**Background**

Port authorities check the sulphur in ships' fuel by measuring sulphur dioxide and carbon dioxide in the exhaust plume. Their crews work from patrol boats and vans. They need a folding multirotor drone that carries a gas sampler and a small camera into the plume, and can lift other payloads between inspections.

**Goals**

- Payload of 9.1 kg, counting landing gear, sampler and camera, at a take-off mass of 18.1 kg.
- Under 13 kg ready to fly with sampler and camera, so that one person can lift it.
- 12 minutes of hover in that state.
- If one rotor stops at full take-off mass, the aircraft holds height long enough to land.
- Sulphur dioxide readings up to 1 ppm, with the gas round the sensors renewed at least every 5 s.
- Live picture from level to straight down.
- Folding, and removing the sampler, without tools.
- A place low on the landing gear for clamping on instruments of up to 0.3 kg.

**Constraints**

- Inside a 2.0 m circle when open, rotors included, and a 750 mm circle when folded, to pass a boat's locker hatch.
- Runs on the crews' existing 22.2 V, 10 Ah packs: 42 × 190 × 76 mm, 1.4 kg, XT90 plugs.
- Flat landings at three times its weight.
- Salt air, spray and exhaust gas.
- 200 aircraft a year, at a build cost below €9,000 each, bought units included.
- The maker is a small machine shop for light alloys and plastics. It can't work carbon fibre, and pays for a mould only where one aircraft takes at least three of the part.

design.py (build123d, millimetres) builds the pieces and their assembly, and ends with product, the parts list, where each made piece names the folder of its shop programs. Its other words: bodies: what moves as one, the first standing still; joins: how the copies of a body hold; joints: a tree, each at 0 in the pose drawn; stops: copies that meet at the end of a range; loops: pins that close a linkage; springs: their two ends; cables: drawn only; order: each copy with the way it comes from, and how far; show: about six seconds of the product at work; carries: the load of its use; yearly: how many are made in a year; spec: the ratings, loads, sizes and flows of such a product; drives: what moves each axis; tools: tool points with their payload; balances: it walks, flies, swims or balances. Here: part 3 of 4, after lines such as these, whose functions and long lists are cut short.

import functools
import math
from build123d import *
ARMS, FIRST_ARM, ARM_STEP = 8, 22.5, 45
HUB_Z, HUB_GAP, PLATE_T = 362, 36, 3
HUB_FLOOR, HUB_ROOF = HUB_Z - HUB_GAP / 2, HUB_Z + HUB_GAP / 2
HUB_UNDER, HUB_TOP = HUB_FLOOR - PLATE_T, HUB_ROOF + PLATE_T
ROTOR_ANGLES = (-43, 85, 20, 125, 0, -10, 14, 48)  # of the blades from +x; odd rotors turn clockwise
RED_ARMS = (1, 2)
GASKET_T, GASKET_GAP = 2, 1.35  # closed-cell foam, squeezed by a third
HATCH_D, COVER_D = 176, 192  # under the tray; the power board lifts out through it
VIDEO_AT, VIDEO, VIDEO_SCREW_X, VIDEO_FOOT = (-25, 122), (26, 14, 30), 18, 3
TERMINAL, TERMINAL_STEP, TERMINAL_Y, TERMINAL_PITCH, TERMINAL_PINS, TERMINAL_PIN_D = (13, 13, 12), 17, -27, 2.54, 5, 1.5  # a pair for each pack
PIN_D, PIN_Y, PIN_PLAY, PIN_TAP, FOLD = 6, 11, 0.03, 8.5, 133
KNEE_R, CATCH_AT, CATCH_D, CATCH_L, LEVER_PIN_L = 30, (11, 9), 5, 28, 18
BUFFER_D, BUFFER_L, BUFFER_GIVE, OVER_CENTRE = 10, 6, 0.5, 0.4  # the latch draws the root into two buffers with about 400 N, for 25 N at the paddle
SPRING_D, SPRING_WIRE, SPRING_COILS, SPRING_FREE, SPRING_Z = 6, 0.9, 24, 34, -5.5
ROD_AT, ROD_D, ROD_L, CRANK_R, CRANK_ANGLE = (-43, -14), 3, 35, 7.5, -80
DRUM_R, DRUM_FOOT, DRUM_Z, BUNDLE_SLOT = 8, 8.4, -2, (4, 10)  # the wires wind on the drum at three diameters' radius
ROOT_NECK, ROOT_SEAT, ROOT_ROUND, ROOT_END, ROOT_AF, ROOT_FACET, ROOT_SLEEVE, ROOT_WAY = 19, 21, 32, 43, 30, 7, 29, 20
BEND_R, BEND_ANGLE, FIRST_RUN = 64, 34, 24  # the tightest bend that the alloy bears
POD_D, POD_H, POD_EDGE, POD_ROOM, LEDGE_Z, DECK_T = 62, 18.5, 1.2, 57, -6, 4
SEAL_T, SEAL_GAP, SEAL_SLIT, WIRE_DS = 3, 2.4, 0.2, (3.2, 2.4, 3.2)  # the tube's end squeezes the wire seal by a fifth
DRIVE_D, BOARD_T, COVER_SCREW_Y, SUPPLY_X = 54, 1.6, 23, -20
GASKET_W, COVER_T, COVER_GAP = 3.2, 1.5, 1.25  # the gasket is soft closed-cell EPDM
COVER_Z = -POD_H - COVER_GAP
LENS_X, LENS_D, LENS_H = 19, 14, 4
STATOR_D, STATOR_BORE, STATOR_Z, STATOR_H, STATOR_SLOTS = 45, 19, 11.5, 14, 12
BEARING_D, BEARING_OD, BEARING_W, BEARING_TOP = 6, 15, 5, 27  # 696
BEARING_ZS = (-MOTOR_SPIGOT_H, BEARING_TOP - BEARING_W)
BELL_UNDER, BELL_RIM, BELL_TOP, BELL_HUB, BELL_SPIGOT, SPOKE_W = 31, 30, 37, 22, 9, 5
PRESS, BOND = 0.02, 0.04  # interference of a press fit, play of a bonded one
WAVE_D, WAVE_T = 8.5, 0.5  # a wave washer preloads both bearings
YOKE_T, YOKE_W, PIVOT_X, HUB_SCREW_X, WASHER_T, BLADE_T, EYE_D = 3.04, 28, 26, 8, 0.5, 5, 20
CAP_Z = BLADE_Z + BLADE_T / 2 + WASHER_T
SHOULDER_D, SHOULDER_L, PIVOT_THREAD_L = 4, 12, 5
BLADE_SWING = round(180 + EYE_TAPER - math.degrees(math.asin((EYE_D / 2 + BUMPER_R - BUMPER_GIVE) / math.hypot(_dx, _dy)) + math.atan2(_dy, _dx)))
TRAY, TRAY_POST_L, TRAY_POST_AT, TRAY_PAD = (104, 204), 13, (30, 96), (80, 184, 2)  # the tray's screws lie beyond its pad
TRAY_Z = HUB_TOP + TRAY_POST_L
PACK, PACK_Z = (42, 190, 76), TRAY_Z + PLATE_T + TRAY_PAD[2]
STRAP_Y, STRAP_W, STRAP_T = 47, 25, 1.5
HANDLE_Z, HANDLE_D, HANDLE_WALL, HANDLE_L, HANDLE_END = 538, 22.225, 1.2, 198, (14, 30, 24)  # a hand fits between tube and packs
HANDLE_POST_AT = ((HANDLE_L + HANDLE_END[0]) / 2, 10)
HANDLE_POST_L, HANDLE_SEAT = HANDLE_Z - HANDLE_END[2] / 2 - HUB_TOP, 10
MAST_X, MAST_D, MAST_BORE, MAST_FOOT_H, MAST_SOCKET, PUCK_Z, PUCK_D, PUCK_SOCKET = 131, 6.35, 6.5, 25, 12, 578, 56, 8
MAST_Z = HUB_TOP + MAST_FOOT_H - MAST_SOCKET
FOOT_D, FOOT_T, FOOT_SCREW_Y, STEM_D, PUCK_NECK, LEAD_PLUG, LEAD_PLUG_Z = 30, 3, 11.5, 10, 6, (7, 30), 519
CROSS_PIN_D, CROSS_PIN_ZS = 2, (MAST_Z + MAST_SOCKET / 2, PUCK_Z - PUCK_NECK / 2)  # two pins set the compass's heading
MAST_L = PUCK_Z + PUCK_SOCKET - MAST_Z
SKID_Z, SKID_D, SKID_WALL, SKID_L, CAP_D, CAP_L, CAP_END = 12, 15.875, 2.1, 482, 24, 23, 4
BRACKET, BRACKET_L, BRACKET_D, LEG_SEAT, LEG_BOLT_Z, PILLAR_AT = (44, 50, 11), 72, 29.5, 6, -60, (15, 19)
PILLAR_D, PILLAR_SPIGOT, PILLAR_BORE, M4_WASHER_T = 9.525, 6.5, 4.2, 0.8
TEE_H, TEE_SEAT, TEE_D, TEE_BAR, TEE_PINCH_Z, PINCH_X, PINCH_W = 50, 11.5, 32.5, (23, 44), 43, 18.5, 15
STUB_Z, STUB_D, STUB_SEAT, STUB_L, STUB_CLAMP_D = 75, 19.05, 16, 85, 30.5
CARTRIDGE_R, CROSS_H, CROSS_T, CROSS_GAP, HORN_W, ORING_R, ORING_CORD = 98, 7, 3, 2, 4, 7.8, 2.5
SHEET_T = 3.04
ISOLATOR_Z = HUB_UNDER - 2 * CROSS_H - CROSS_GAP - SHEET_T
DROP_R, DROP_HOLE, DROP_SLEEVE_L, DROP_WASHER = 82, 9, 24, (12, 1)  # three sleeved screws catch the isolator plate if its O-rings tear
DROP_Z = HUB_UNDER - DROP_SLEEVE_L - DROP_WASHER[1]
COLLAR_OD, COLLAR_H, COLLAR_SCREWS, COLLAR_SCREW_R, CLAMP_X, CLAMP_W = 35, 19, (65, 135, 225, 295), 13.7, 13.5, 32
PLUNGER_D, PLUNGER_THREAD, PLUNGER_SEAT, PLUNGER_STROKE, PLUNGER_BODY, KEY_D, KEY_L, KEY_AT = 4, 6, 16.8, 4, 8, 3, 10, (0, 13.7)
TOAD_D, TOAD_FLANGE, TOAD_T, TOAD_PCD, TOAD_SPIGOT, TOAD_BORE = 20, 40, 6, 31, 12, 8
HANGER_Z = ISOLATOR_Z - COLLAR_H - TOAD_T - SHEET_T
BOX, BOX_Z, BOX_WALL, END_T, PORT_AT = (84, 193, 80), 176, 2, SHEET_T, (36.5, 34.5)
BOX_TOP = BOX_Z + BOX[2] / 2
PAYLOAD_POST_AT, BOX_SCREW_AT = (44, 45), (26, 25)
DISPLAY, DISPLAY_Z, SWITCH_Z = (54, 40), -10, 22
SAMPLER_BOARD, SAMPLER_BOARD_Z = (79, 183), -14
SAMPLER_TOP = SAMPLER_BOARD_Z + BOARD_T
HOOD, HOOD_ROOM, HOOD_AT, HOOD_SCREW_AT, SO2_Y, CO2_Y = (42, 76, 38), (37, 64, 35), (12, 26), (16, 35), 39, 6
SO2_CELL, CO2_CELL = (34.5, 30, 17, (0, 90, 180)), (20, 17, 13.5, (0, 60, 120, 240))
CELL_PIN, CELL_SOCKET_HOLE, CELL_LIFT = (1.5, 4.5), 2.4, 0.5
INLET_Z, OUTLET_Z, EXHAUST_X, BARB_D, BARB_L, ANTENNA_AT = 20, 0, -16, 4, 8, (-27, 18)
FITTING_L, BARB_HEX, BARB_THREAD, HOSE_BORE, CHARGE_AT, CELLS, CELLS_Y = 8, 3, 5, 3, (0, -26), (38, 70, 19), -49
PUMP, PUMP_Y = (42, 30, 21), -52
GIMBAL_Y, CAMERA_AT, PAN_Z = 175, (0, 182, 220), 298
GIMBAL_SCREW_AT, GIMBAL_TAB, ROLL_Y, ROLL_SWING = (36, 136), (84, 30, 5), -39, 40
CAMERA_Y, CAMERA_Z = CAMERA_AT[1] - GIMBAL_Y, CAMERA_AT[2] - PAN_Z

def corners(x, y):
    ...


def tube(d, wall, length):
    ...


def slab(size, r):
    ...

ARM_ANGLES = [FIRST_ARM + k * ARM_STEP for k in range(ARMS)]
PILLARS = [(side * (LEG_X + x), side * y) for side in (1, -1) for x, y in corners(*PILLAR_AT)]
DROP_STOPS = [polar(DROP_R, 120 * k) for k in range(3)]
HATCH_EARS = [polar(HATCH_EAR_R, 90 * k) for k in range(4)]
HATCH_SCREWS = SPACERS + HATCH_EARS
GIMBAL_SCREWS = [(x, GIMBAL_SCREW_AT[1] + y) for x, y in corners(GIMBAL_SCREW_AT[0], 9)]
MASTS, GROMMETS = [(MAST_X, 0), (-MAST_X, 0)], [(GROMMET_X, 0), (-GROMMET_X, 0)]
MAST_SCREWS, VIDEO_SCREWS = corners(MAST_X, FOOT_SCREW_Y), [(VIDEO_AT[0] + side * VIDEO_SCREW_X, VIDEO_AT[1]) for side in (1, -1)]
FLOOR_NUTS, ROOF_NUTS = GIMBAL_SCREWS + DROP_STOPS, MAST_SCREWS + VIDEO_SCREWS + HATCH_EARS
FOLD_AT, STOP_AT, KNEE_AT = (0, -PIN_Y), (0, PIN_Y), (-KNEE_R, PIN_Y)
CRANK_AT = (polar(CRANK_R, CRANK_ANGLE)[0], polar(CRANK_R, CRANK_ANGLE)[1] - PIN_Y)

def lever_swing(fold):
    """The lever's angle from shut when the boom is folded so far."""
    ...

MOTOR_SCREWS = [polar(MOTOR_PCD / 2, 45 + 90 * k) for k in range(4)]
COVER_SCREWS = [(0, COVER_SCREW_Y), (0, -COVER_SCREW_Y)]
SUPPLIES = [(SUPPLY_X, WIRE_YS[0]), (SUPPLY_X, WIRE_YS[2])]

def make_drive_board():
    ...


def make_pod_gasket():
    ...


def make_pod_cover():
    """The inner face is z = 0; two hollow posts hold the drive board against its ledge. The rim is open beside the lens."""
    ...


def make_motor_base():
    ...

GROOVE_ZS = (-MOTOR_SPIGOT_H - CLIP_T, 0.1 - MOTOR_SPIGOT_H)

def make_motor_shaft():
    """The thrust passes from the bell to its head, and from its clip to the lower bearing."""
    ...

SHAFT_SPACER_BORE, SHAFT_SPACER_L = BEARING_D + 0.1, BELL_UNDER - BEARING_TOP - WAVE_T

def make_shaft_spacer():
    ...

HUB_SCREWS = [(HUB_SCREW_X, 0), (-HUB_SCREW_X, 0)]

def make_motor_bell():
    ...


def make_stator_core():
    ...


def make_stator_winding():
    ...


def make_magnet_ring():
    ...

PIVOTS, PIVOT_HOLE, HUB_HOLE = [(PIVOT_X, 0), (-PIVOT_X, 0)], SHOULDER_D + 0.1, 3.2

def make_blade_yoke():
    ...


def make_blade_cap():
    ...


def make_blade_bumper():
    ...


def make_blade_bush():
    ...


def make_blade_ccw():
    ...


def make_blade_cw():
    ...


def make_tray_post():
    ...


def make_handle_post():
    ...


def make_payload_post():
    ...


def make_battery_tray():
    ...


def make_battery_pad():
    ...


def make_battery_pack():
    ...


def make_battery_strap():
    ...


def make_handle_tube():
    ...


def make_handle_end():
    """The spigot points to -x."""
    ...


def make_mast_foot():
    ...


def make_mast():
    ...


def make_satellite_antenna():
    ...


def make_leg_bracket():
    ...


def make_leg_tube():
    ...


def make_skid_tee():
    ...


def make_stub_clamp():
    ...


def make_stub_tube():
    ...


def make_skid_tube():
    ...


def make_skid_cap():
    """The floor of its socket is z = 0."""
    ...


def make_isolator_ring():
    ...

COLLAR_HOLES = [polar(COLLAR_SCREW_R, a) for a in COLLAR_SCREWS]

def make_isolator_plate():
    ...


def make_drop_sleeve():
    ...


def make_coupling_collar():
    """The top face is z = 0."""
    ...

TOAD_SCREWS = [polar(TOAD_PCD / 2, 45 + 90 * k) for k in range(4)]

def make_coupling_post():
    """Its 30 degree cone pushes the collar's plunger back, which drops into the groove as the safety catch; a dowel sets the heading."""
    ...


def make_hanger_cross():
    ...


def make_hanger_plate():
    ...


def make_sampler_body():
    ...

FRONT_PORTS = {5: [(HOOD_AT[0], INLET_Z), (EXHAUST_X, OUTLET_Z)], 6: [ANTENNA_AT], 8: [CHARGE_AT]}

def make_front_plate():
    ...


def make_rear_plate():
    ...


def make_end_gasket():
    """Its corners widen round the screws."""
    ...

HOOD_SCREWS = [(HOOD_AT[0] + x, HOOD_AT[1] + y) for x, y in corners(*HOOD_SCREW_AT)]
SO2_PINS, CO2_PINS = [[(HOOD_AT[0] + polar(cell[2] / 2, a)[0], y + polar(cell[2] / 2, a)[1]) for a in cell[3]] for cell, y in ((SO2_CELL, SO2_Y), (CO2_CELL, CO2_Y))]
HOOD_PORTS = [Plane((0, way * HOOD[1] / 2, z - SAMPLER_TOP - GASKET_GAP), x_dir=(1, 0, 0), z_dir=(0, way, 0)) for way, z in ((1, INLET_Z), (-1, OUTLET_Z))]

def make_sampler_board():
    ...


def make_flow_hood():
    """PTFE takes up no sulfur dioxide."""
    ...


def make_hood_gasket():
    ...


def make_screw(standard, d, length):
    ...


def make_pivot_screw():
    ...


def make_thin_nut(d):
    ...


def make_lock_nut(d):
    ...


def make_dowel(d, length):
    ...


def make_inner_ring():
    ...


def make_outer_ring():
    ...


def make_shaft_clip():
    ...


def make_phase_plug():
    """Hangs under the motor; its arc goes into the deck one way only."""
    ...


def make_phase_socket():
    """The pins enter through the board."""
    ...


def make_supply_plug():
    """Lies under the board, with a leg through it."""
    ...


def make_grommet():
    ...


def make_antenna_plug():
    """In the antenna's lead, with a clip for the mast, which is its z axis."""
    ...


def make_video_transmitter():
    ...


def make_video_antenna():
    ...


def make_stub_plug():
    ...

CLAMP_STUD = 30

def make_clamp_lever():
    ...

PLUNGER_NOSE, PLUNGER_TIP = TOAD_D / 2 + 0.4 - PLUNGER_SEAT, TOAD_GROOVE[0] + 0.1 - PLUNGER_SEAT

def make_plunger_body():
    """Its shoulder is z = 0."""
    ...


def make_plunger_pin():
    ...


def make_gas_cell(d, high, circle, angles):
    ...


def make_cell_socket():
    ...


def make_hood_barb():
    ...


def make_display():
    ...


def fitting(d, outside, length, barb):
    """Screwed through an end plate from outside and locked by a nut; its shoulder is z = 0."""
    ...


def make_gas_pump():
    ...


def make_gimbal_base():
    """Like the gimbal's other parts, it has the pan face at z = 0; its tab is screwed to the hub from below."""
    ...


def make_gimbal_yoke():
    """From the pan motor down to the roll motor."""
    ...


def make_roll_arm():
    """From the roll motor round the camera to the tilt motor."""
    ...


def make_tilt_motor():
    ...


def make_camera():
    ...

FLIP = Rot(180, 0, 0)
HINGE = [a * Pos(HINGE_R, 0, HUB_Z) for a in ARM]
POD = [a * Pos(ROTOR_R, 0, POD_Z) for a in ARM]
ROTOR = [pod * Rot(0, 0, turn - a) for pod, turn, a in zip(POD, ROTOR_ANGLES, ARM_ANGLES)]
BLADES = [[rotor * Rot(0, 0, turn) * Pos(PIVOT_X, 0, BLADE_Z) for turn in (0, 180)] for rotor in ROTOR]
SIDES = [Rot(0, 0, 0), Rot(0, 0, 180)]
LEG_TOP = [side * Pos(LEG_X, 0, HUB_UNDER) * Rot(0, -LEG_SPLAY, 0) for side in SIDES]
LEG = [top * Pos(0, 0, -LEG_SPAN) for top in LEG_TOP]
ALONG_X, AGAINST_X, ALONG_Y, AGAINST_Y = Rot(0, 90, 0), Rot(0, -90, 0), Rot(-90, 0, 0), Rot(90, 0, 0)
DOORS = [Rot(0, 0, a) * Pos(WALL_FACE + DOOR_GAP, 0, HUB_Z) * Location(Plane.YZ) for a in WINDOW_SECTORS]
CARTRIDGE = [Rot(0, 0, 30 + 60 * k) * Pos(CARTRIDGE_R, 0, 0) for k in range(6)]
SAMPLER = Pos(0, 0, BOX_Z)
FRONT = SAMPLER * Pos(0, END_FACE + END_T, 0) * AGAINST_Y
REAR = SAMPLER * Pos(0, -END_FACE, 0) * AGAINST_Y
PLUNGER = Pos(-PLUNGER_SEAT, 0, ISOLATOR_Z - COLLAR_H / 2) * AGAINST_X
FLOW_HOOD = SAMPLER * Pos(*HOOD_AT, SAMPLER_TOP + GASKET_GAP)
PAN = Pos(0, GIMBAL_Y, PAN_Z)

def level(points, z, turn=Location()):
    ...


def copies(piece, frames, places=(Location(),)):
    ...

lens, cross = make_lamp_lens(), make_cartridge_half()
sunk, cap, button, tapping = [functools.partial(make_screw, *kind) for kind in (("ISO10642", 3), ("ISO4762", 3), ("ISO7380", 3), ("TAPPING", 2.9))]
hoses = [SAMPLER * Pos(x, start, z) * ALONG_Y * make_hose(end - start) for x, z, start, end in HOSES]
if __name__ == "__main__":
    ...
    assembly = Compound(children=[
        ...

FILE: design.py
        *copies(make_drive_board(), POD, [Pos(0, 0, LEDGE_Z) * FLIP]),  # Drive board
        *copies(make_phase_socket(), POD, [Pos(0, 0, LEDGE_Z - BOARD_T)]),  # Phase socket
        *copies(make_supply_plug(), POD, level(SUPPLIES, LEDGE_Z - BOARD_T)),  # Supply plug
        *copies(make_phase_plug(), POD),  # Phase plug
        *copies(make_pod_gasket(), POD, [Pos(0, 0, COVER_Z)]),  # Pod gasket
        *copies(make_pod_cover(), POD, [Pos(0, 0, COVER_Z)]),  # Pod cover
        *copies(lens, [pod for k, pod in enumerate(POD) if k not in RED_ARMS], [Pos(LENS_X, 0, COVER_Z)]),  # Green lens
        *copies(lens, [POD[k] for k in RED_ARMS], [Pos(LENS_X, 0, COVER_Z)]),  # Red lens
        *copies(cap(8), POD, level(COVER_SCREWS, LEDGE_Z - BOARD_T - COVER_T, FLIP)),  # Cover screw
        *copies(make_motor_base(), POD),  # Motor base
        *copies(sunk(10), POD, level(MOTOR_SCREWS, -DECK_T, FLIP)),  # Motor screw
        *copies(make_outer_ring(), POD, [Pos(0, 0, z) for z in BEARING_ZS]),  # Bearing outer ring
        *copies(make_inner_ring(), POD, [Pos(0, 0, z) for z in BEARING_ZS]),  # Bearing inner ring
        *copies(make_stator_core(), POD),  # Stator core
        *copies(make_stator_winding(), POD),  # Stator winding
        *copies(make_magnet_ring(), ROTOR),  # Magnet ring
        *copies(make_motor_bell(), ROTOR),  # Motor bell
        *copies(make_motor_shaft(), ROTOR),  # Motor shaft
        *copies(make_shaft_spacer(), ROTOR, [Pos(0, 0, BEARING_TOP + WAVE_T)]),  # Shaft spacer
        *copies(tube(WAVE_D, (WAVE_D - SHAFT_SPACER_BORE) / 2, WAVE_T), ROTOR, [Pos(0, 0, BEARING_TOP)]),  # Wave washer
        *copies(make_shaft_clip(), ROTOR, [Pos(0, 0, GROOVE_ZS[0])]),  # Shaft clip
        *copies(make_blade_yoke(), ROTOR, [Pos(0, 0, BELL_TOP)]),  # Blade yoke
        *copies(cap(8), ROTOR, level(HUB_SCREWS, BELL_TOP + YOKE_T)),  # Yoke screw
        *copies(make_blade_bumper(), ROTOR, [Pos(0, 0, BELL_TOP + YOKE_T)]),  # Blade bumper
        *copies(tube(9, (9 - 4.3) / 2, WASHER_T), ROTOR, level(PIVOTS, BELL_TOP + YOKE_T) + level(PIVOTS, CAP_Z - WASHER_T)),  # Blade washer
        *copies(make_blade_cw(), sum(BLADES[0::2], [])),  # Clockwise blade
        *copies(make_blade_ccw(), sum(BLADES[1::2], [])),  # Counterclockwise blade
        *copies(make_blade_bush(), sum(BLADES, [])),  # Blade bush
        *copies(make_blade_cap(), ROTOR, [Pos(0, 0, CAP_Z)]),  # Blade cap
        *copies(tube(8, (8 - 4.3) / 2, WASHER_T), ROTOR, level(PIVOTS, CAP_Z + YOKE_T)),  # Pivot washer
        *copies(make_pivot_screw(), ROTOR, level(PIVOTS, CAP_Z + YOKE_T + WASHER_T)),  # Pivot screw
        *copies(make_lock_nut(3), ROTOR, level(PIVOTS, BELL_TOP, FLIP)),  # Pivot nut
        *copies(make_tray_post(), level(corners(*TRAY_POST_AT), HUB_TOP)),  # Tray post
        *copies(button(10), level(corners(*TRAY_POST_AT) + corners(*HANDLE_POST_AT), HUB_ROOF, FLIP)),  # Post screw
        Pos(0, 0, TRAY_Z) * make_battery_tray(),  # Battery tray-1
        *copies(sunk(8), level(corners(*TRAY_POST_AT), TRAY_Z + PLATE_T)),  # Tray screw
        Pos(0, 0, TRAY_Z + PLATE_T) * make_battery_pad(),  # Battery pad-1
        *copies(make_battery_pack(), level([(PACK[0] / 2, 0), (-PACK[0] / 2, 0)], PACK_Z)),  # Battery pack
        *copies(make_battery_strap(), level([(0, STRAP_Y), (0, -STRAP_Y)], TRAY_Z)),  # Battery strap
        *copies(make_handle_post(), level(corners(*HANDLE_POST_AT), HUB_TOP)),  # Handle post
        *copies(make_handle_end(), SIDES, [Pos(HANDLE_L / 2, 0, HANDLE_Z)]),  # Handle end
        Pos(-HANDLE_L / 2, 0, HANDLE_Z) * ALONG_X * make_handle_tube(),  # Handle tube-1
        *copies(cap(16), level(corners(*HANDLE_POST_AT), HUB_TOP + HANDLE_POST_L + HANDLE_SEAT)),  # Handle screw
        *copies(make_mast_foot(), level(MASTS, HUB_TOP)),  # Mast foot
        *copies(button(8), level(MAST_SCREWS, HUB_TOP + FOOT_T)),  # Mast screw
        *copies(make_mast(), level(MASTS, MAST_Z)),  # Mast
        *copies(make_satellite_antenna(), level(MASTS, PUCK_Z)),  # Satellite antenna
        *copies(tube(CROSS_PIN_D + 2 * PRESS, 0.4, STEM_D), level(MASTS, 0), [Pos(0, -STEM_D / 2, z) * ALONG_Y for z in CROSS_PIN_ZS]),  # Mast pin
        *copies(make_antenna_plug(), SIDES, [Pos(MAST_X, 0, LEAD_PLUG_Z)]),  # Antenna plug
        Pos(*VIDEO_AT, HUB_TOP) * make_video_transmitter(),  # Video transmitter-1
        Pos(*VIDEO_AT, HUB_TOP + VIDEO[2]) * make_video_antenna(),  # Video antenna-1
        *copies(button(8), level(VIDEO_SCREWS, HUB_TOP + VIDEO_FOOT)),  # Video screw
        *copies(make_grommet(), level(GROMMETS, HUB_TOP)),  # Grommet
        *copies(make_leg_bracket(), LEG_TOP),  # Leg bracket
        *copies(tube(9, (9 - 4.3) / 2, M4_WASHER_T), level(PILLARS, HUB_TOP)),  # Bracket washer
        *copies(make_screw("ISO4762", 4, 50), level(PILLARS, HUB_TOP + M4_WASHER_T)),  # Bracket screw
        *copies(make_leg_tube(), LEG, [Pos(0, 0, TEE_SEAT)]),  # Leg tube
        *copies(make_screw("ISO4762", 4, 35), LEG_TOP, [Pos(-BRACKET_D / 2, 0, LEG_BOLT_Z) * AGAINST_X]),  # Leg bolt
        *copies(make_lock_nut(4), LEG_TOP, [Pos(BRACKET_D / 2, 0, LEG_BOLT_Z) * ALONG_X]),  # Leg nut
        *copies(make_skid_tee(), LEG),  # Skid tee
        *copies(make_stub_clamp(), LEG, [Pos(0, 0, STUB_Z)]),  # Stub clamp
        *copies(cap(20), LEG, [Pos(PINCH_X, PINCH_W / 2, z) * ALONG_Y for z in (TEE_PINCH_Z, STUB_Z)]),  # Pinch screw
        *copies(make_lock_nut(3), LEG, [Pos(PINCH_X, -PINCH_W / 2, z) * AGAINST_Y for z in (TEE_PINCH_Z, STUB_Z)]),  # Pinch nut
        *copies(make_stub_tube(), LEG, [Pos(-STUB_SEAT, 0, STUB_Z) * AGAINST_X]),  # Stub tube
        *copies(make_stub_plug(), LEG, [Pos(-STUB_SEAT - STUB_L, 0, STUB_Z) * AGAINST_X]),  # Stub plug
        *copies(make_skid_tube(), LEG, [Pos(0, -SKID_L / 2) * ALONG_Y]),  # Skid tube
        *copies(make_skid_cap(), LEG, [Pos(0, -SKID_L / 2) * ALONG_Y, Pos(0, SKID_L / 2) * AGAINST_Y]),  # Skid cap
        *copies(cross, CARTRIDGE, [Pos(0, 0, HUB_UNDER) * FLIP, Pos(0, 0, ISOLATOR_Z + SHEET_T)]),  # Cartridge half
        *copies(make_isolator_ring(), CARTRIDGE, [Rot(0, 0, 120 * k) * Pos(ORING_R, 0, HUB_UNDER - CROSS_H - CROSS_GAP / 2) for k in range(3)]),  # Isolator ring
        *copies(tapping(9.5), CARTRIDGE, [Pos(0, 0, HUB_FLOOR), Pos(0, 0, ISOLATOR_Z) * FLIP]),  # Cartridge screw
        Pos(0, 0, ISOLATOR_Z) * make_isolator_plate(),  # Isolator plate-1
        *copies(make_drop_sleeve(), level(DROP_STOPS, HUB_UNDER - DROP_SLEEVE_L)),  # Drop sleeve
        *copies(tube(DROP_WASHER[0], (DROP_WASHER[0] - 3.2) / 2, DROP_WASHER[1]), level(DROP_STOPS, DROP_Z)),  # Drop washer
        *copies(cap(30), level(DROP_STOPS, DROP_Z, FLIP)),  # Drop screw
        Pos(0, 0, ISOLATOR_Z) * make_coupling_collar(),  # Coupling collar-1
        *copies(button(10), level(COLLAR_HOLES, ISOLATOR_Z + SHEET_T)),  # Collar screw
        Pos(CLAMP_X, -CLAMP_W / 2, ISOLATOR_Z - COLLAR_H / 2) * AGAINST_Y * Rot(0, 0, 180) * make_clamp_lever(),  # Clamp lever-1
        Pos(0, 0, ISOLATOR_Z - COLLAR_H) * make_coupling_post(),  # Coupling post-1
        PLUNGER * make_plunger_body(),  # Plunger body-1
        PLUNGER * make_plunger_pin(),  # Plunger pin-1
        Pos(*KEY_AT, ISOLATOR_Z - COLLAR_H - TOAD_T) * make_dowel(KEY_D, KEY_L),  # Coupling dowel-1
        Pos(0, 0, HANGER_Z) * make_hanger_cross(),  # Hanger cross-1

        *copies(button(8), level(TOAD_SCREWS, HANGER_Z, FLIP)),  # Coupling screw
        *copies(make_payload_post(), level(corners(*PAYLOAD_POST_AT), BOX_TOP + PLATE_T)),  # Payload post
        *copies(button(10), level(corners(*PAYLOAD_POST_AT), HANGER_Z + SHEET_T)),  # Cross screw
        *copies(sunk(10), level(corners(*PAYLOAD_POST_AT), BOX_TOP, FLIP)),  # Hanger screw
        Pos(0, 0, BOX_TOP) * make_hanger_plate(),  # Hanger plate-1
        *copies(button(8), level(corners(*BOX_SCREW_AT), BOX_TOP + PLATE_T)),  # Sampler screw
        SAMPLER * make_sampler_body(),  # Sampler body-1
        FRONT * make_front_plate(),  # Front plate-1
        REAR * make_rear_plate(),  # Rear plate-1
        *copies(make_end_gasket(), [FRONT * Pos(0, 0, END_T), REAR * Pos(0, 0, -GASKET_T)]),  # End gasket
        *copies(tapping(13), [FRONT * FLIP, REAR * Pos(0, 0, END_T)], level(corners(*PORT_AT), 0)),  # End screw
        REAR * Pos(0, DISPLAY_Z) * make_display(),  # Display-1
        REAR * Pos(0, SWITCH_Z, END_T) * fitting(8, 12, 3, False),  # Sampler switch-1
        FRONT * Pos(*FRONT_PORTS[5][0]) * FLIP * fitting(5, 14, 14, True),  # Inlet filter-1
        FRONT * Pos(*FRONT_PORTS[5][1]) * FLIP * fitting(5, 8, 4, True),  # Exhaust fitting-1
        FRONT * Pos(*ANTENNA_AT) * FLIP * fitting(6, 9, 26, False),  # Radio antenna-1
        FRONT * Pos(*CHARGE_AT) * FLIP * fitting(8, 11, 2, False),  # Charge socket-1
        *copies(make_thin_nut(5), [FRONT], level(FRONT_PORTS[5], END_T)),  # Fitting nut
        FRONT * Pos(*ANTENNA_AT, END_T) * make_thin_nut(6),  # Antenna nut-1
        *copies(make_thin_nut(8), [FRONT * Pos(*CHARGE_AT, END_T), REAR * Pos(0, SWITCH_Z) * FLIP]),  # Panel nut
        SAMPLER * Pos(0, 0, SAMPLER_BOARD_Z) * make_sampler_board(),  # Sampler board-1
        SAMPLER * Pos(HOOD_AT[0], SO2_Y, SAMPLER_TOP + CELL_LIFT) * make_gas_cell(*SO2_CELL),  # Sulfur dioxide cell-1
        SAMPLER * Pos(HOOD_AT[0], CO2_Y, SAMPLER_TOP + CELL_LIFT) * make_gas_cell(*CO2_CELL),  # Carbon dioxide cell-1
        *copies(make_cell_socket(), [SAMPLER], level(SO2_PINS + CO2_PINS, SAMPLER_TOP)),  # Cell socket
        SAMPLER * Pos(*HOOD_AT, SAMPLER_TOP) * make_hood_gasket(),  # Hood gasket-1
        FLOW_HOOD * make_flow_hood(),  # Flow hood-1
        *copies(make_hood_barb(), [FLOW_HOOD], [port.location for port in HOOD_PORTS]),  # Hood barb
        *copies(tapping(13), [SAMPLER], level(HOOD_SCREWS, SAMPLER_BOARD_Z, FLIP)),  # Hood screw
        SAMPLER * Pos((HOOD_AT[0] + EXHAUST_X) / 2, PUMP_Y, SAMPLER_TOP) * make_gas_pump(),  # Gas pump-1
        hoses[0],  # Inlet hose-1
        hoses[1],  # Pump hose-1
        hoses[2],  # Exhaust hose-1
        SAMPLER * Pos(0, CELLS_Y, BOX_WALL - BOX[2] / 2) * slab(CELLS, 5),  # Sampler cells-1
        PAN * make_gimbal_base(),  # Gimbal base-1
        PAN * make_gimbal_yoke(),  # Gimbal yoke-1
        PAN * make_roll_arm(),  # Roll arm-1
        PAN * make_tilt_motor(),  # Tilt motor-1
        Pos(*CAMERA_AT) * make_camera(),  # Camera-1
        *copies(button(10), level(GIMBAL_SCREWS, HUB_UNDER - GIMBAL_TAB[2], FLIP)),  # Gimbal screw
    ])

# ---- The product
BLACK, ANODISED, CARBON, STAINLESS = "#1b1b1d plastic", "#19191b anodised", "#242426 anodised", "stainless steel"
ALU, LAMINATE, BLUE = "aluminium 6061-T6", "phenolic laminate", "#1f4c9a anodised"
BOOM_ALLOY = "aluminium 6061-T4"  # takes the S-bend cold; full thrust makes 30 MPa against its 110


def made(material, finish, *names):
    return {name: {"folder": name.lower().replace(" ", "_"), "material": material, "finish": finish} for name in names}


def standard(size, *names, finish=STAINLESS):
    return {name: {"bought": size, "finish": finish} for name in names}


def unit(what, finish, grams, **more):
    return {"bought": what, "finish": finish, "grams": grams, **more}


def thread(male, d, pitch, start, end):
    return {"male": male, "d": d, "pitch": pitch, "from": list(start), "to": list(end)}


def of(name, k, each=1):
    """The copies of a piece that belong to arm, leg or cartridge k."""
    return [f"{name}-{k * each + i + 1}" for i in range(each)]


def every(name, count):
    return of(name, 0, count)


def at(frame, *point):
    return [round(v, 3) for v in (frame * Pos(*point)).position]


def way(frame, *vector):
    return [round(v, 4) for v in ((frame * Pos(*vector)).position - frame.position).normalized()]


def blades(k):
    return of("Counterclockwise blade" if k % 2 else "Clockwise blade", k // 2, 2)


def lens_of(k):
    return f"Red lens-{RED_ARMS.index(k) + 1}" if k in RED_ARMS else f"Green lens-{k + 1 - sum(r < k for r in RED_ARMS)}"


def put(names, source=(0, 0, 1), travel=30):
    return {"put": [names] if isinstance(names, str) else names, "from": list(source), "travel": travel}


def group(name, *steps):
    return {"group": name, "steps": [{"put": steps[0]}, *steps[1:]]}


STATOR = "wound stator 45 x 14, 12 slots, 384 rpm/V, 22.2 V 350 W, 950 W peak"
GIMBAL = "three-axis gimbal with its motors, damped mount and zoom camera, 22.2 V 9 W"
CATCH = "stainless spring index plunger M6 with a 4 mm pin, 4 to 12 N"
FITTING_THREAD = (0, 0, 0), (0, 0, -FITTING_L)
pieces = {
    **made(LAMINATE, "#242426 plastic", "Bottom plate", "Top plate", "Hatch cover", "Battery tray", "Hanger plate"),
    **made("PC-ABS", BLACK, "Side wall", "Window wall", "Pod cover"),
    **made("ASA", BLACK, "Service door"),
    **made("ABS V0", BLACK, "Power panel"),
    **made(ALU, ANODISED, "Motor pod", "Shaft spacer", "Motor base", "Motor bell", "Hub pillar", "Hub post", "Tray post", "Handle post", "Handle end", "Mast foot", "Leg bracket", "Isolator plate", "Coupling collar", "Coupling post"),
    **made(ALU, "#333336 anodised", "Hinge block", "Boom root"),
    **made(BOOM_ALLOY, CARBON, "Boom tube"),
    **made(ALU, CARBON, "Handle tube", "Leg tube", "Stub tube", "Skid tube"),
    **made(ALU, ANODISED, "Payload post", "Drop sleeve"),
    **made("aluminium 7075-T6", ANODISED, "Latch lever", "Latch link", "Blade yoke", "Blade cap", "Hanger cross", "Mast"),
    **made("aluminium 6063-T6", "#22356e anodised", "Sampler body"),
    **made("aluminium 5052-H32", BLUE, "Front plate", "Rear plate"),
    **made("stainless steel 420", STAINLESS, "Hinge pin", "Motor shaft"),
    **made("stainless steel 304", STAINLESS, "Latch spring"),
    **made("PA6-GF30", "#2c2c2f plastic", "Clockwise blade", "Counterclockwise blade", "Cartridge half"),
    **made("PA12", BLACK, "Skid tee", "Stub clamp", "Cable drum", "Terminal guard"),
    **made("PTFE", "white plastic", "Flow hood"),
    **made("TPE", "black rubber", "Boom clip"),
    **made("rubber EPDM", "black rubber", "Blade bumper", "Skid cap", "Wire seal"),
    **made("silicone", "grey rubber", "Thermal pad"),
    **made("foam", "black rubber", "Controller pad", "Battery pad", "Pod gasket", "Hood gasket", "Hatch gasket", "Door gasket", "End gasket"),
    **made("acetal (POM)", "white plastic", "Board spacer"),
    **made("FR4", "green plastic", "Power board", "Drive board", "Sampler board"),
    "Green lens": {"folder": "lamp_lens", "material": "PC", "finish": "#3fe08f plastic"},
    "Red lens": {"folder": "lamp_lens", "material": "PC", "finish": "#f0404a plastic"},
    **standard("ISO10642 M3x10", "Lower hinge screw", "Upper hinge screw", "Motor screw", "Hanger screw"),
    **standard("ISO10642 M3x8", "Tray screw"),
    **standard("ISO4762 M3x8", "Cover screw", "Yoke screw"),
    **standard("ISO4762 M3x14", "Pod screw"),
    **standard("ISO4762 M3x16", "Handle screw"),
    **standard("ISO4762 M3x20", "Pinch screw"),
    **standard("ISO4762 M3x30", "Drop screw"),
    **standard("ISO4762 M4x35", "Leg bolt"),
    **standard("ISO4762 M4x50", "Bracket screw"),
    **standard("ISO7380 M3x8", "Mast screw", "Coupling screw", "Sampler screw", "Video screw"),
    **standard("ISO7380 M3x10", "Post screw", "Collar screw", "Cross screw", "Hatch screw", "Gimbal screw"),
    **standard("ISO7380 M3x12", "Clip screw"),
    **standard("ISO7380 M3x16", "Board screw"),
    **standard("ISO7380 M5x8", "Terminal screw", finish=STAINLESS),
    **standard("NYLON M3", "Hatch washer", finish="white plastic"),
    **standard("TAPPING 2.9x9.5", "Door screw", "Cartridge screw", finish=STAINLESS),
    **standard("TAPPING 2.9x13", "End screw", "Hood screw", finish=STAINLESS),
    **standard("ISO10511 M3", "Pivot nut", "Pinch nut", finish=STAINLESS),
    **standard("ISO10511 M4", "Leg nut", finish=STAINLESS),
    **standard("ISO7089 M4", "Bracket washer", finish=STAINLESS),
    **{name: {"bought": f"ISO4035 M{d}", "finish": STAINLESS} for name, d in (("Fitting nut", 5), ("Antenna nut", 6), ("Panel nut", 8))},
    "Lever pin": unit("hardened stainless dowel pin 5 m6 x 18 to ISO 8734", STAINLESS, 2.7, material="stainless steel 420"),
    "Catch pin": unit("hardened stainless dowel pin 5 m6 x 28 to ISO 8734", STAINLESS, 4.2, material="stainless steel 420"),
    **{name: {"bought": f"ISO2338 3x{length}", "finish": STAINLESS} for name, length in (("Spring rod", ROD_L), ("Crank pin", CATCH_L), ("Coupling dowel", KEY_L))},
    **{name: unit("sealed blind rivet 3.2 x 8 to ISO 15973", ANODISED, 0.4, material="aluminium 5052-H32", set=True) for name in ("Root rivet", "Pod rivet")},
    "Mast pin": unit("spring pin 2 x 10 to ISO 8752", STAINLESS, 0.15, material="stainless spring steel 301"),
    "Plate nut": unit("broaching nut M3 for laminate", STAINLESS, 0.3, material="stainless steel 303", threads=[thread(False, 3, 0.5, (0, 0, 1.5), (0, 0, -1.5))]),
    "Hatch spacer": unit("nylon spacer 3.2 x 6 x 2.5", BLACK, 0.06, material="PA6"),
    "Stop buffer": unit("polyurethane sleeve 6 x 10 x 6, 95 Shore A", "black rubber", 0.4, material="TPU"),
    "Wave washer": unit("wave washer 6.1 x 8.5, 0.9 free, 10 N at 0.5", STAINLESS, 0.03, material="stainless spring steel 301"),
    "Blade bush": unit("knurled brass bush 4.1 x 8 x 5", "brass", 1.6, material="brass C360"),
    "Pivot washer": unit("small washer 4.3 x 8 x 0.5 to ISO 7092", STAINLESS, 0.14, material="stainless steel 304"),
    "Drop washer": unit("large washer 3.2 x 12 x 1", STAINLESS, 0.8, material="stainless steel 304"),
    **standard("BEARING 696", "Bearing outer ring", "Bearing inner ring", finish=STAINLESS),
    **standard("DIN6799 4", "Shaft clip", finish=STAINLESS),
    "Pivot screw": unit("shoulder screw 4 x 12 with an M3 end, hardened 17-4 PH", STAINLESS, 2, material="stainless steel 17-4PH", threads=[thread(True, 3, 0.5, (0, 0, -SHOULDER_L), (0, 0, -SHOULDER_L - PIVOT_THREAD_L))]),
    "Blade washer": unit("nylon washer 4.3 x 9 x 0.5", "white plastic", 0.03, material="PA6"),
    "Hinge bush": unit("flanged polymer plain bush 6 x 8 x 5, bore E10 once pressed in", "#b08a50 plastic", 0.3, material="PA6-GF30"),
    "Stator core": unit(STATOR, "steel", 54),
    "Stator winding": unit(STATOR, "copper", 34),
    "Magnet ring": unit("outrunner rotor ring 54 x 19 with 14 neodymium magnets N42SH", ANODISED, 46),
    "Boom plug": unit("XT60 board socket with its keyed plug, 60 A", "yellow plastic", 8),
    "Power terminal": unit("press-fit board terminal M5 with 25 pins, 250 A", "brass", 16, threads=[thread(False, 5, 0.8, (0, 0, TERMINAL[2]), (0, 0, 3))]),
    "Ring lug": unit("crimped copper ring lug M5 for 8 AWG, 90 A, 180 A peak", "copper", 3.8, material="copper"),
    "Supply plug": unit("3.5 mm right-angle bullet contact with its plug, 60 A; plus is a pin and minus a socket", "brass", 1.5),
    "Phase plug": unit("keyed three-pole plug with 3.5 mm bullets, 60 A", "yellow plastic", 3.5),
    "Phase socket": unit("three-pole board socket for 3.5 mm bullets, 60 A", "yellow plastic", 2.5),
    "Antenna plug": unit("keyed in-line plug and socket, six poles, with a mast clip", BLACK, 3, material="PA6"),
    "Video transmitter": unit("video transmitter 5.8 GHz with a sealed foot, 22.2 V 4 W", BLACK, 22, threads=[thread(True, 6, 0.7, (0, 0, VIDEO[2]), (0, 0, VIDEO[2] + 6))]),
    "Video antenna": unit("mushroom antenna 5.8 GHz", "#d8d6d0 plastic", 12, threads=[thread(False, 6, 0.7, (0, 0, 0), (0, 0, 7))]),
    "Plunger body": unit(CATCH, STAINLESS, 4, threads=[thread(True, PLUNGER_THREAD, 1, (0, 0, 0), (0, 0, PLUNGER_NOSE))]),
    "Plunger pin": unit(CATCH, STAINLESS, 5),
    "Cable clamp": unit("self-adhesive nylon cable clamp for three wires", BLACK, 1.2, material="PA6"),
    "Port cap": unit("rubber port cap 13 x 6", "black rubber", 0.4, material="rubber"),
    "Cell socket": unit("closed pin socket for 1.5 mm pins", "brass", 0.15),
    "Hood barb": unit("PVDF hose barb M5 x 4", "white plastic", 0.5, threads=[thread(True, BARB_THREAD, 0.8, (0, 0, 0), (0, 0, -BARB_THREAD))]),
    "Power socket": unit("XT90 right-angle snap-in panel socket, 90 A, 180 A peak", "#c8922a plastic", 11),
    "Pack plug": unit("XT90 anti-spark keyed plug, 90 A, 180 A peak", BLACK, 9),
    "Battery pack": unit("lithium-polymer pack 6S 22.2 V 10 Ah 25C with balance lead, protection and thermistor", "#b9bbb4 plastic", 1400),
    "Battery strap": unit("hook-and-loop strap 25 x 400", BLACK, 9, material="fabric", flexible=True),
    "Flight controller": unit("boxed flight controller with gyros, accelerometers, barometer and log card, 5 V 2 W", BLACK, 34),
    "Receiver": unit("radio receiver 2.4 GHz, 5 V 0.5 W", BLACK, 12),
    "Satellite antenna": unit("satellite receiver and compass in a disc, 5 V 0.3 W", "#3a3a38 plastic", 32),
    "Grommet": unit("rubber grommet 6 x 3.6", "black rubber", 0.2, material="rubber"),
    "Cable bush": unit("rubber cable bush 21 x 18.6 x 8 with a slit membrane", "black rubber", 1.3, material="rubber"),
    "Stub plug": unit("ribbed tube plug 19", "black rubber", 1.5, material="TPE"),
    "Isolator ring": unit("O-ring 7 x 2.5 NBR, stretched", "#1f6f62 rubber", 0.2, material="rubber NBR"),
    "Clamp lever": unit("ratchet clamp lever M4 x 30", ANODISED, 12, threads=[thread(True, 4, 0.7, (0, 0, 0), (0, 0, -CLAMP_STUD))]),
    "Display": unit("2.4 inch display module, 3.3 V 0.2 W", "#474d58 plastic", 18),
    "Sampler switch": unit("latching push switch M8, 24 V 1 A", STAINLESS, 4, threads=[thread(True, 8, 1.25, *FITTING_THREAD)]),
    "Charge socket": unit("capped charging socket M8, 8.4 V 2 A", BLACK, 3, threads=[thread(True, 8, 1.25, *FITTING_THREAD)]),
    "Inlet filter": unit("bulkhead gas filter M5 with a 4 mm barb", STAINLESS, 8, threads=[thread(True, 5, 0.8, *FITTING_THREAD)]),
    "Exhaust fitting": unit("bulkhead fitting M5 with a 4 mm barb", STAINLESS, 3, threads=[thread(True, 5, 0.8, *FITTING_THREAD)]),
    "Radio antenna": unit("stub antenna 2.4 GHz, M6", BLACK, 4, threads=[thread(True, 6, 1, *FITTING_THREAD)]),
    "Sulfur dioxide cell": unit("electrochemical SO2 cell 34.5 x 30, 0 to 1 ppm", "white plastic", 30),
    "Carbon dioxide cell": unit("infrared CO2 cell 20 x 17, 5 V 0.3 W", STAINLESS, 12),
    "Gas pump": unit("diaphragm gas pump 5 V 1 W, 1 l/min", BLACK, 35),
    "Inlet hose": unit("FEP-lined silicone hose 6 x 3", "clear", 0.5, material="silicone"),
    **{name: unit("silicone hose 6 x 3", "clear", grams, material="silicone") for name, grams in (("Pump hose", 0.5), ("Exhaust hose", 2.3))},
    "Sampler cells": unit("lithium-ion pack 2S 7.4 V 3 Ah with charging lead, protection and thermistor", "blue plastic", 98),
    "Gimbal base": unit(GIMBAL, BLACK, 110),
    "Gimbal yoke": unit(GIMBAL, BLACK, 70),
    "Roll arm": unit(GIMBAL, BLACK, 30),
    "Tilt motor": unit(GIMBAL, BLACK, 20),
    "Camera": unit(GIMBAL, "#3b3b36 plastic", 130),
}

# Every machine screw without a lock nut goes in with threadlocker; the pivot nuts set the blades' friction.
# Blades are paired within 0.02 g and each rotor is balanced before it is fitted.
bodies, joins, joints, loops, stops, springs, drives, cables, booms, propellers = {"frame": []}, [], [], [], [], [], [], [], [], []
ZENITH, NADIR = (0, 0, 1), (0, 0, -1)
STOWED = [(a + 90 - turn + 90) % 180 - 90 for a, turn in zip(ARM_ANGLES, ROTOR_ANGLES)]  # the rotor's turn that lays its yoke across the boom


def stow(k):
    """Rotor and blade angles at which both blades lie back along boom k."""
    side = 1 if (ROTOR_ANGLES[k] + STOWED[k] - ARM_ANGLES[k]) % 360 < 180 else -1
    return {f"rotor {k + 1}": STOWED[k] * (1 if k % 2 else -1), f"blade {k + 1}a": 90 * side, f"blade {k + 1}b": -90 * side}


def make_room(k):
    """The booms fold together; for one alone, those ahead of it give way, each less than the one before it."""
    moves = {}
    for steps, angle in zip(range(1, ARMS), (124, 108, 88, 60, 30)):
        j = (k - steps) % ARMS
        moves.update({**stow(j), f"latch {j + 1}": lever_swing(angle)})
    return moves


def cable(d, colour, *points):
    cables.append({"d": d, "finish": f"{colour} rubber", "through": [[body, at(frame, *point), way(frame, *heading)] for body, frame, point, heading in points]})


for k in range(ARMS):
    n, ahead, hinge, pod, rotor = k + 1, (k - 1) % ARMS, HINGE[k], POD[k], ROTOR[k]
    boom, latch, spin, fold = f"boom {n}", f"latch {n}", f"rotor {n}", f"fold {n}"
    (block, lever, lever_pin, spring, rod, root, catch, pipe, housing, pad, board, gasket, cover, base, core, winding, ring, bell, shaft, clip, plate, bumper, top) = [f"{name}-{n}" for name in (
        "Hinge block", "Latch lever", "Lever pin", "Latch spring", "Spring rod", "Boom root", "Catch pin", "Boom tube", "Motor pod", "Thermal pad", "Drive board", "Pod gasket", "Pod cover", "Motor base",
        "Stator core", "Stator winding", "Magnet ring", "Motor bell", "Motor shaft", "Shaft clip", "Blade yoke", "Blade bumper", "Blade cap")]
    pins, bushes, outer, inner, washers = of("Hinge pin", k, 2), of("Hinge bush", k, 2), of("Bearing outer ring", k, 2), of("Bearing inner ring", k, 2), of("Blade washer", k, 4)
    link, crank, drum, seal, wave, spacer, plug, socket = [f"{name}-{n}" for name in ("Latch link", "Crank pin", "Cable drum", "Wire seal", "Wave washer", "Shaft spacer", "Phase plug", "Phase socket")]
    buffers, root_rivets, pod_rivets, bullets, eyes = [of(name, k, 2) for name in ("Stop buffer", "Root rivet", "Pod rivet", "Supply plug", "Blade bush")]
    bodies[boom] = [root, *bushes, catch, crank, drum, pipe, *root_rivets, *pod_rivets, seal, housing, *of("Pod screw", k, 2), pad, board, socket, *bullets, gasket, cover, lens_of(k), *of("Cover screw", k, 2),
                    base, plug, *of("Motor screw", k, 4), *outer, core, winding]
    bodies[latch], bodies[f"link {n}"] = [lever, lever_pin], [link]
    bodies[spin] = [shaft, spacer, wave, bell, ring, clip, *inner, plate, *of("Yoke screw", k, 2), bumper, *washers, top, *of("Pivot washer", k, 2), *of("Pivot screw", k, 2), *of("Pivot nut", k, 2)]
    joins += [*[[pin, block, "press"] for pin in (*pins, rod, f"Cable bush-{n}")], [lever_pin, lever, "press"], *[[pin, root, "press"] for pin in (catch, crank, *bushes)], [drum, crank, "glue"],
              [pipe, root, "glue"], [housing, pipe, "clamp"], *[[rivet, pipe, "stake"] for rivet in root_rivets + pod_rivets], [lens_of(k), cover, "glue"], [gasket, cover, "glue"],
              *[[race, base, "press"] for race in outer], [core, base, "glue"], [plug, base, "glue"], [shaft, bell, "press"], [ring, bell, "glue"], [clip, shaft, "snap"],
              *[[contact, board, "solder"] for contact in (socket, *bullets)], *[[copy, eye, "overmould"] for copy, eye in zip(blades(k), eyes)],
              [f"Boom plug-{n}", "Power board-1", "solder"], [f"Cable clamp-{n}", "Bottom plate-1", "glue"]]
    # Lever and boom swing together. Past centre, the buffers hold the latch shut; folded, the boom lies behind the ridge of its neighbour's clip.
    folding = {"type": "hinge", "on": "frame", "axis": NADIR, "holds_by": [buffers[0], root], "after": {**stow(k), **make_room(k)}}
    joints += [{"name": latch, "moves": latch, "at": at(hinge, *STOP_AT, 0), "range": [0, lever_swing(FOLD)], **folding},
               {"name": fold, "moves": boom, "at": at(hinge, *FOLD_AT, 0), "range": [-OVER_CENTRE, FOLD], **folding},
               {"name": f"knee {n}", "type": "hinge", "on": latch, "moves": f"link {n}", "at": at(hinge, *KNEE_AT, 0), "axis": ZENITH},
               {"name": spin, "type": "hinge", "on": boom, "moves": spin, "at": at(pod, 0, 0, STATOR_Z), "axis": ZENITH if k % 2 else NADIR}]
    loops.append({"between": [f"link {n}", boom], "at": at(hinge, *CATCH_AT, 0), "axis": ZENITH})
    stops += [{"joint": latch, "at": 0, "between": [link, pins[1]]}, {"joint": latch, "at": lever_swing(FOLD), "between": [pipe, f"Boom clip-{ahead + 1}"]}]
    for letter, copy, eye, place, washer in zip("ab", blades(k), eyes, BLADES[k], washers):
        name = f"blade {n}{letter}"
        bodies[name] = [copy, eye]
        joints.append({"name": name, "type": "hinge", "on": spin, "moves": name, "at": at(place, 0, 0, 0), "axis": ZENITH, "range": [-BLADE_SWING, BLADE_SWING], "holds_by": [washer, copy]})
        stops += [{"joint": name, "at": end, "between": [copy, bumper]} for end in (-BLADE_SWING, BLADE_SWING)]
    springs.append({"copy": spring, "from": ["frame", at(hinge, *ROD_AT, SPRING_Z)], "to": [boom, at(hinge, *CRANK_AT, SPRING_Z)]})
    drives.append({"joint": spin, "by": [core, ring], "rated": 0.53, "peak": 1.4, "speed": 6300 * 6})
    outward, inward, left, right = [way(hinge, *v) for v in ((1, 0, 0), (-1, 0, 0), (0, 1, 0), (0, -1, 0))]
    booms += [group(f"bell {n}", [bell], put(shaft, ZENITH, 50), put(spacer, NADIR, 40), put(wave, NADIR, 40), put(ring, NADIR, 30)),
              group(f"motor {n}", [base], put([outer[0], inner[0]], NADIR, 10), put([outer[1], inner[1]], ZENITH, 10), put([core, winding]), put(f"@bell {n}", ZENITH, 40), put(clip, way(rotor, -1, 0, 0), 35), put(plug, NADIR, 10)),
              group(f"pod {n}", [housing], put(seal, inward, 50)),
              group(f"drive {n}", [board], put([socket, *bullets], NADIR, 10)),
              group(f"cover {n}", [cover], put(gasket, ZENITH, 20), put(lens_of(k), ZENITH, 20)),
              group(latch, [lever], put(link, left), put(lever_pin)),
              group(boom, [root], put(drum, inward), put(crank), put(bushes[0], ZENITH, 10), put(bushes[1], NADIR, 10), put(f"@{latch}", inward), put(catch, ZENITH, 35),
                    put(pipe, outward, 35), put(f"@pod {n}", outward, 55), put([root_rivets[0], pod_rivets[0], *of("Pod screw", k, 2)], left), put([root_rivets[1], pod_rivets[1]], right),
                    put(f"@motor {n}", ZENITH, 20), put(of("Motor screw", k, 4), NADIR), put(pad, NADIR), put(f"@drive {n}", NADIR), put(f"@cover {n}", NADIR, 35), put(of("Cover screw", k, 2), NADIR)),
              group(f"hinge {n}", [block], put(f"@{boom}", left, 55), put(buffers, left), put([*pins, rod], ZENITH, 40), put(spring, right, 15), put(f"Cable bush-{n}", inward, 15))]
    propellers += [*[group(f"blade {n}{letter}", [eye], put(copy, ZENITH, 10)) for letter, copy, eye in zip("ab", blades(k), eyes)],
                   group(f"propeller {n}", [plate], put([bumper, *washers[:2]], ZENITH, 10), put(f"@blade {n}a", ZENITH, 15), put(f"@blade {n}b", ZENITH, 15), put(washers[2:], ZENITH, 10), put(top, ZENITH, 10),
                         put(of("Pivot washer", k, 2), ZENITH, 10), put(of("Pivot screw", k, 2)), put(of("Pivot nut", k, 2), NADIR, 10)),
                   put(f"@propeller {n}", ZENITH, 20), put(of("Yoke screw", k, 2), ZENITH, 20)]

joints += [{"name": "pan", "type": "hinge", "on": "frame", "moves": "gimbal", "at": at(PAN, 0, 0, 0), "axis": ZENITH, "range": [-90, 90]},
           {"name": "camera roll", "type": "hinge", "on": "gimbal", "moves": "roll arm", "at": at(PAN, 0, ROLL_Y, CAMERA_Z), "axis": [0, 1, 0], "range": [-ROLL_SWING, ROLL_SWING]},
           {"name": "tilt", "type": "hinge", "on": "roll arm", "moves": "camera", "at": CAMERA_AT, "axis": [1, 0, 0], "range": [-90, 25]},
           {"name": "payload catch", "type": "slide", "on": "frame", "moves": "plunger", "at": at(PLUNGER, 0, 0, 0), "axis": way(PLUNGER, 0, 0, 1), "range": [0, PLUNGER_STROKE]}]
bodies.update({"gimbal": ["Gimbal yoke-1"], "roll arm": ["Roll arm-1", "Tilt motor-1"], "camera": ["Camera-1"], "plunger": ["Plunger pin-1"]})
drives += [{"joint": joint, "by": motor, "rated": 0.1, "peak": 0.2, "speed": 90}
           for joint, *motor in (("pan", "Gimbal base-1", "Gimbal yoke-1"), ("camera roll", "Gimbal yoke-1", "Roll arm-1"), ("tilt", "Tilt motor-1", "Camera-1"))]

legs, masts = [], []
for k, leg in enumerate(LEG):
    n, caps = k + 1, of("Skid cap", k, 2)
    down, inward, fore, aft = [way(leg, *v) for v in ((0, 0, -1), (-1, 0, 0), (0, 1, 0), (0, -1, 0))]
    joins += [[f"Skid tee-{n}", f"Leg tube-{n}", "clamp"], [f"Stub clamp-{n}", f"Leg tube-{n}", "clamp"], [f"Skid tube-{n}", f"Skid tee-{n}", "glue"], [f"Stub tube-{n}", f"Stub clamp-{n}", "glue"],
              [f"Stub plug-{n}", f"Stub tube-{n}", "press"], *[[end, f"Skid tube-{n}", "press"] for end in caps], [f"Handle end-{n}", "Handle tube-1", "glue"], [f"Mast-{n}", f"Mast foot-{n}", "glue"],
              [f"Satellite antenna-{n}", f"Mast-{n}", "glue"], [f"Grommet-{n}", "Top plate-1", "snap"], [f"Antenna plug-{n}", f"Mast-{n}", "clamp"],
              *[[pin, f"Mast-{n}", "press"] for pin in of("Mast pin", k, 2)], [f"Port cap-{n}", f"Service door-{n}", "snap"]]
    legs += [group(f"leg {n}", [f"Leg bracket-{n}"], put(f"Leg tube-{n}", down, 70), put(f"Leg bolt-{n}", inward, 45), put(f"Leg nut-{n}", [-v for v in inward], 15), put(f"Stub clamp-{n}", down, 80),
                   put(f"Stub tube-{n}", inward), put(f"Stub plug-{n}", inward, 15), put(f"Skid tee-{n}", down, 45), put(of("Pinch screw", k, 2), fore), put(of("Pinch nut", k, 2), aft, 15),
                   put(f"Skid tube-{n}", fore, 270), put(caps[0], aft), put(caps[1], fore)),
             put(f"@leg {n}", NADIR, 40), put(of("Bracket washer", k, 4), ZENITH, 10), put(of("Bracket screw", k, 4), ZENITH, 55)]
    masts += [group(f"mast {n}", [f"Mast foot-{n}"], put(f"Mast-{n}", ZENITH, 20), put(f"Antenna plug-{n}", ZENITH, 70), put(f"Satellite antenna-{n}", ZENITH, 20), put(of("Mast pin", k, 2), fore, 15)),
              put(f"@mast {n}", ZENITH, 10)]
CELL_SOCKETS, PLATE_NUTS, HATCH_SPACERS = every("Cell socket", len(SO2_PINS + CO2_PINS)), every("Plate nut", len(FLOOR_NUTS + ROOF_NUTS)), every("Hatch spacer", len(HATCH_EARS))
joins += [*[[ring, half, "snap"] for k in range(6) for ring in of("Isolator ring", k, 3) for half in of("Cartridge half", k, 2)],
          *[[pad, other, "glue"] for pad in every("Controller pad", 4) for other in ("Power board-1", "Flight controller-1")], ["Receiver-1", "Bottom plate-1", "glue"], ["Battery pad-1", "Battery tray-1", "glue"],
          *[[f"Power socket-{n}", "Power panel-1", "snap"] for n in (1, 2)], *[[f"Pack plug-{n}", f"Power socket-{n}", "press"] for n in (1, 2)],
          *[[strap, pack, "tie"] for strap in every("Battery strap", 2) for pack in every("Battery pack", 2)],
          *[[terminal, "Power board-1", "press"] for terminal in every("Power terminal", 4)], ["Terminal guard-1", "Power board-1", "glue"], ["Hatch gasket-1", "Hatch cover-1", "glue"],
          *[[gasket, lid, "glue"] for gasket, lid in zip(every("Door gasket", 3), (*every("Service door", 2), "Power panel-1"))],
          *[[nut, "Bottom plate-1" if k < len(FLOOR_NUTS) else "Top plate-1", "press"] for k, nut in enumerate(PLATE_NUTS)], *[[spacer, "Hatch cover-1", "glue"] for spacer in HATCH_SPACERS],
          ["Coupling collar-1", "Coupling post-1", "clamp"], ["End gasket-1", "Front plate-1", "glue"], ["End gasket-2", "Rear plate-1", "glue"], ["Display-1", "Rear plate-1", "glue"], ["Sampler cells-1", "Sampler body-1", "glue"], ["Gas pump-1", "Sampler board-1", "glue"],
          *[join for k, socket in enumerate(CELL_SOCKETS) for join in ([socket, "Sampler board-1", "solder"], ["Sulfur dioxide cell-1" if k < len(SO2_PINS) else "Carbon dioxide cell-1", socket, "press"])],
          *[[hose, end, "press"] for hose, ends in (("Inlet hose-1", ("Inlet filter-1", "Hood barb-1")), ("Pump hose-1", ("Hood barb-2", "Gas pump-1")), ("Exhaust hose-1", ("Gas pump-1", "Exhaust fitting-1"))) for end in ends]]

FORE, AFT = (0, 1, 0), (0, -1, 0)
halves, cartridge_screws = every("Cartridge half", 12), every("Cartridge screw", 12)
order = [
    *booms,
    group("power board", ["Power board-1"], put(every("Power terminal", 4), ZENITH, 10), put([*every("Boom plug", 8), *every("Controller pad", 4), "Terminal guard-1"], ZENITH, 15), put("Flight controller-1", ZENITH, 20)),
    *[group(f"door {k + 1}", [f"Service door-{k + 1}"], put(f"Port cap-{k + 1}", way(DOORS[k], 0, 0, 1), 10), put(f"Door gasket-{k + 1}", way(DOORS[k], 0, 0, -1), 10)) for k in range(2)],
    group("door 3", ["Power panel-1"], put(every("Power socket", 2), AFT, 15), put("Door gasket-3", FORE, 15)),
    group("hatch", ["Hatch cover-1"], put(["Hatch gasket-1", *HATCH_SPACERS], NADIR, 10)),
    group("roof", ["Top plate-1"], put(PLATE_NUTS[len(FLOOR_NUTS):], NADIR, 10), put(every("Tray post", 4) + every("Handle post", 4), ZENITH, 10), put(every("Post screw", 8), NADIR, 15), put(every("Grommet", 2), ZENITH, 10)),
    group("handle", ["Handle tube-1"], put("Handle end-1", (1, 0, 0), 15), put("Handle end-2", (-1, 0, 0), 15)),
    group("collar", ["Coupling collar-1"], put("Clamp lever-1", AFT, 35)),
    group("isolator", ["Isolator plate-1"], put("@collar", NADIR, 10), put(every("Collar screw", 4), ZENITH, 15), put(halves[1::2], ZENITH, 10), put(cartridge_screws[1::2], NADIR, 15)),
    group("hood", ["Flow hood-1"], put("Hood barb-1", FORE, 10), put("Hood barb-2", AFT, 10)),
    group("gas train", ["Sampler board-1"], put(CELL_SOCKETS, ZENITH, 10), put(["Sulfur dioxide cell-1", "Carbon dioxide cell-1"], ZENITH, 10), put("Hood gasket-1", ZENITH, 35), put("@hood", ZENITH, 35),
          put(every("Hood screw", 4), NADIR, 15), put("Pump hose-1", AFT, 15), {"put": ["Gas pump-1"], "path": [[0, -BARB_L + 0.5, 0], [0, 0, 45]]}, put(["Inlet hose-1", "Exhaust hose-1"], FORE, 15)),
    group("gimbal", ["Gimbal base-1", "Gimbal yoke-1", "Roll arm-1", "Tilt motor-1", "Camera-1"]),
    group("front", ["Front plate-1"], put(["Inlet filter-1", "Exhaust fitting-1", "Radio antenna-1", "Charge socket-1"], FORE, 20), put([*every("Fitting nut", 2), "Antenna nut-1", "Panel nut-1"], AFT, 20), put("End gasket-1", AFT, 10)),
    group("rear", ["Rear plate-1"], put("Display-1", FORE, 10), put("Sampler switch-1", AFT, 10), put("Panel nut-2", FORE, 10), put("End gasket-2", FORE, 10)),
    group("hanger", ["Hanger plate-1"], put(every("Payload post", 4), ZENITH, 10), put(every("Hanger screw", 4), NADIR, 15)),
    group("cross", ["Coupling post-1"], put("Coupling dowel-1", ZENITH, 10), put("Hanger cross-1", NADIR, 10), put(every("Coupling screw", 4), NADIR, 15)),
    group("sampler", ["Sampler body-1"], put("Sampler cells-1", AFT, 135), put("@gas train", AFT, 190), put("@front", FORE, 20), put("@rear", AFT, 15), put(of("End screw", 0, 4), FORE, 20), put(of("End screw", 1, 4), AFT, 20),
          put("@hanger", ZENITH, 10), put(every("Sampler screw", 4), ZENITH, 15), put("@cross", ZENITH, 10), put(every("Cross screw", 4), ZENITH, 15)),
    {"put": ["Bottom plate-1"]},
    put(PLATE_NUTS[:len(FLOOR_NUTS)], ZENITH, 10), put(halves[0::2], NADIR, 10), put(cartridge_screws[0::2], ZENITH, 15),
    put(every("Board screw", 4), NADIR, 20), put([*every("Board spacer", 4), *every("Cable clamp", ARMS), "Receiver-1"], ZENITH, 20), put("@power board", ZENITH, 20), put(every("Hub post", 4), ZENITH, 25),
    put(every("Side wall", 5) + every("Window wall", 3) + every("Hub pillar", 8), ZENITH, 45), put("@roof", ZENITH, 40),
    *legs,
    # The hub now stands on its legs; each boom slides in between two fingers until its block seats in the walls, and is screwed before the next
    *[step for k in range(ARMS) for step in (put(f"@hinge {k + 1}", way(HINGE[k], 1, 0, 0), 70), put(of("Upper hinge screw", k, 4), ZENITH, 15), put(of("Lower hinge screw", k, 4), NADIR, 15))],
    put(every("Boom clip", ARMS), ZENITH, 15), put(every("Clip screw", ARMS), ZENITH, 30),
    *[step for k, place in enumerate(DOORS) for step in (put(f"@door {k + 1}", way(place, 0, 0, 1), 20), put(of("Door screw", k, 2), way(place, 0, 0, 1), 15))],
    put(every("Ring lug", 4), ZENITH, 25), put(every("Terminal screw", 4), ZENITH, 30),
    *masts, *[{"put": of("Mast screw", k, 2), "path": [[0, 0, 30], [0, side * PUCK_D, 0], [0, 0, MAST_L + 20]]} for k, side in enumerate((1, -1))],
    put("Video transmitter-1", ZENITH, 10), put(every("Video screw", 2), ZENITH, 15), put("Video antenna-1", ZENITH, 10), put("@gimbal", NADIR, 20), put(every("Gimbal screw", 4), NADIR, 15),
    {"put": ["@hatch"], "path": [[0, 0, 25], [0, -2 * COVER_D, 0]]}, put(every("Hatch washer", len(HATCH_SCREWS)), ZENITH, 10), put(every("Hatch screw", len(HATCH_SCREWS)), ZENITH, 15),
    group("tray", ["Battery tray-1"], put("Battery pad-1", ZENITH, 10)), put("@tray", ZENITH, 120), put(every("Tray screw", 4), ZENITH, 15),
    put("@handle", ZENITH, 20), put(every("Handle screw", 4), ZENITH, 35),
    put("@isolator", NADIR, 40), *[put(ring, way(place * Rot(0, 0, 120 * i), 1, 0, 0), 7) for k, place in enumerate(CARTRIDGE) for i, ring in enumerate(of("Isolator ring", k, 3))],
    put(every("Drop sleeve", 3), NADIR, 35), put(every("Drop washer", 3), NADIR, 35), put(every("Drop screw", 3), NADIR, 35),
    *propellers,
    put("@sampler", NADIR, 25), {"put": ["Plunger body-1", "Plunger pin-1"], "path": [[-45, 0, 0], [0, -150, 0]]},
    put("Battery pack-1", AFT, 200), put("Battery pack-2", AFT, 200), {"put": every("Battery strap", 2), "in_place": "threaded"}, put(every("Pack plug", 2), ZENITH, 20),
]

# Rails: 22.2 V from two packs in parallel (120 A in hover, 340 A for seconds); each pack's half goes through its own 8 AWG leads, XT90 socket and pair of 250 A terminals to the power board;
#        5 V 2 A from the power board's converter; 12 V and 3.3 V on each drive board; 7.4 V 0.5 A from the sampler's own cells, through a 1 A fuse and its switch.
# Rotors 1 to 8: a drive board in the pod (sensorless, electric braking), fed by two 14 AWG wires from a 60 A fuse and an XT60 plug; a data pair brings its command and returns speed, current and temperature.
#        Its shunt holds the supply to 43 A and the phases to 57 A, which is 1.4 N m. The motor plugs into it through the deck; the lamp is on the drive board.
# Flight controller: 5 V, eight data lines and the gimbal's serial line by two flat cables to the power board; receiver and both satellite antennas by a lead each.
#        The power board also reports each pack's current to it; when one stops in flight, it starts a landing by itself.
# Gimbal: 22.2 V through a 1 A fuse and the serial line for pan, roll, tilt, zoom and shutter by one lead from the power board; its own harness goes on to the three motors and the camera.
# Video transmitter: 22.2 V through a 1 A fuse by a lead from the power board, and the camera's signal by a coaxial lead from the gimbal's base.
# Sampler: pump, display, switch and antenna by a lead each from its board, which carries both gas cells; the cells' second lead goes to the charging socket.
# Stopping: the pilot disarms all drives by radio; pulling the two pack plugs isolates the aircraft. No fuse lies in the pack leads, where it would stop all rotors at once.
WORLD, OUT = Location(), (1, 0, 0)
TUBE_X, DRUM_LANE = ROOT_SEAT + FIRST_RUN, (DRUM_R + WIRE_DS[0] / 2 - PIN_Y, 3.6)
SLACK = ((129, 12, -4, 5), (143.5, 24, -2, 0), (158, 12, 0, -5), (172, 0, 0, 0))  # radius, across, up and slope of a bow that gives the 22 mm which folding winds on the drum
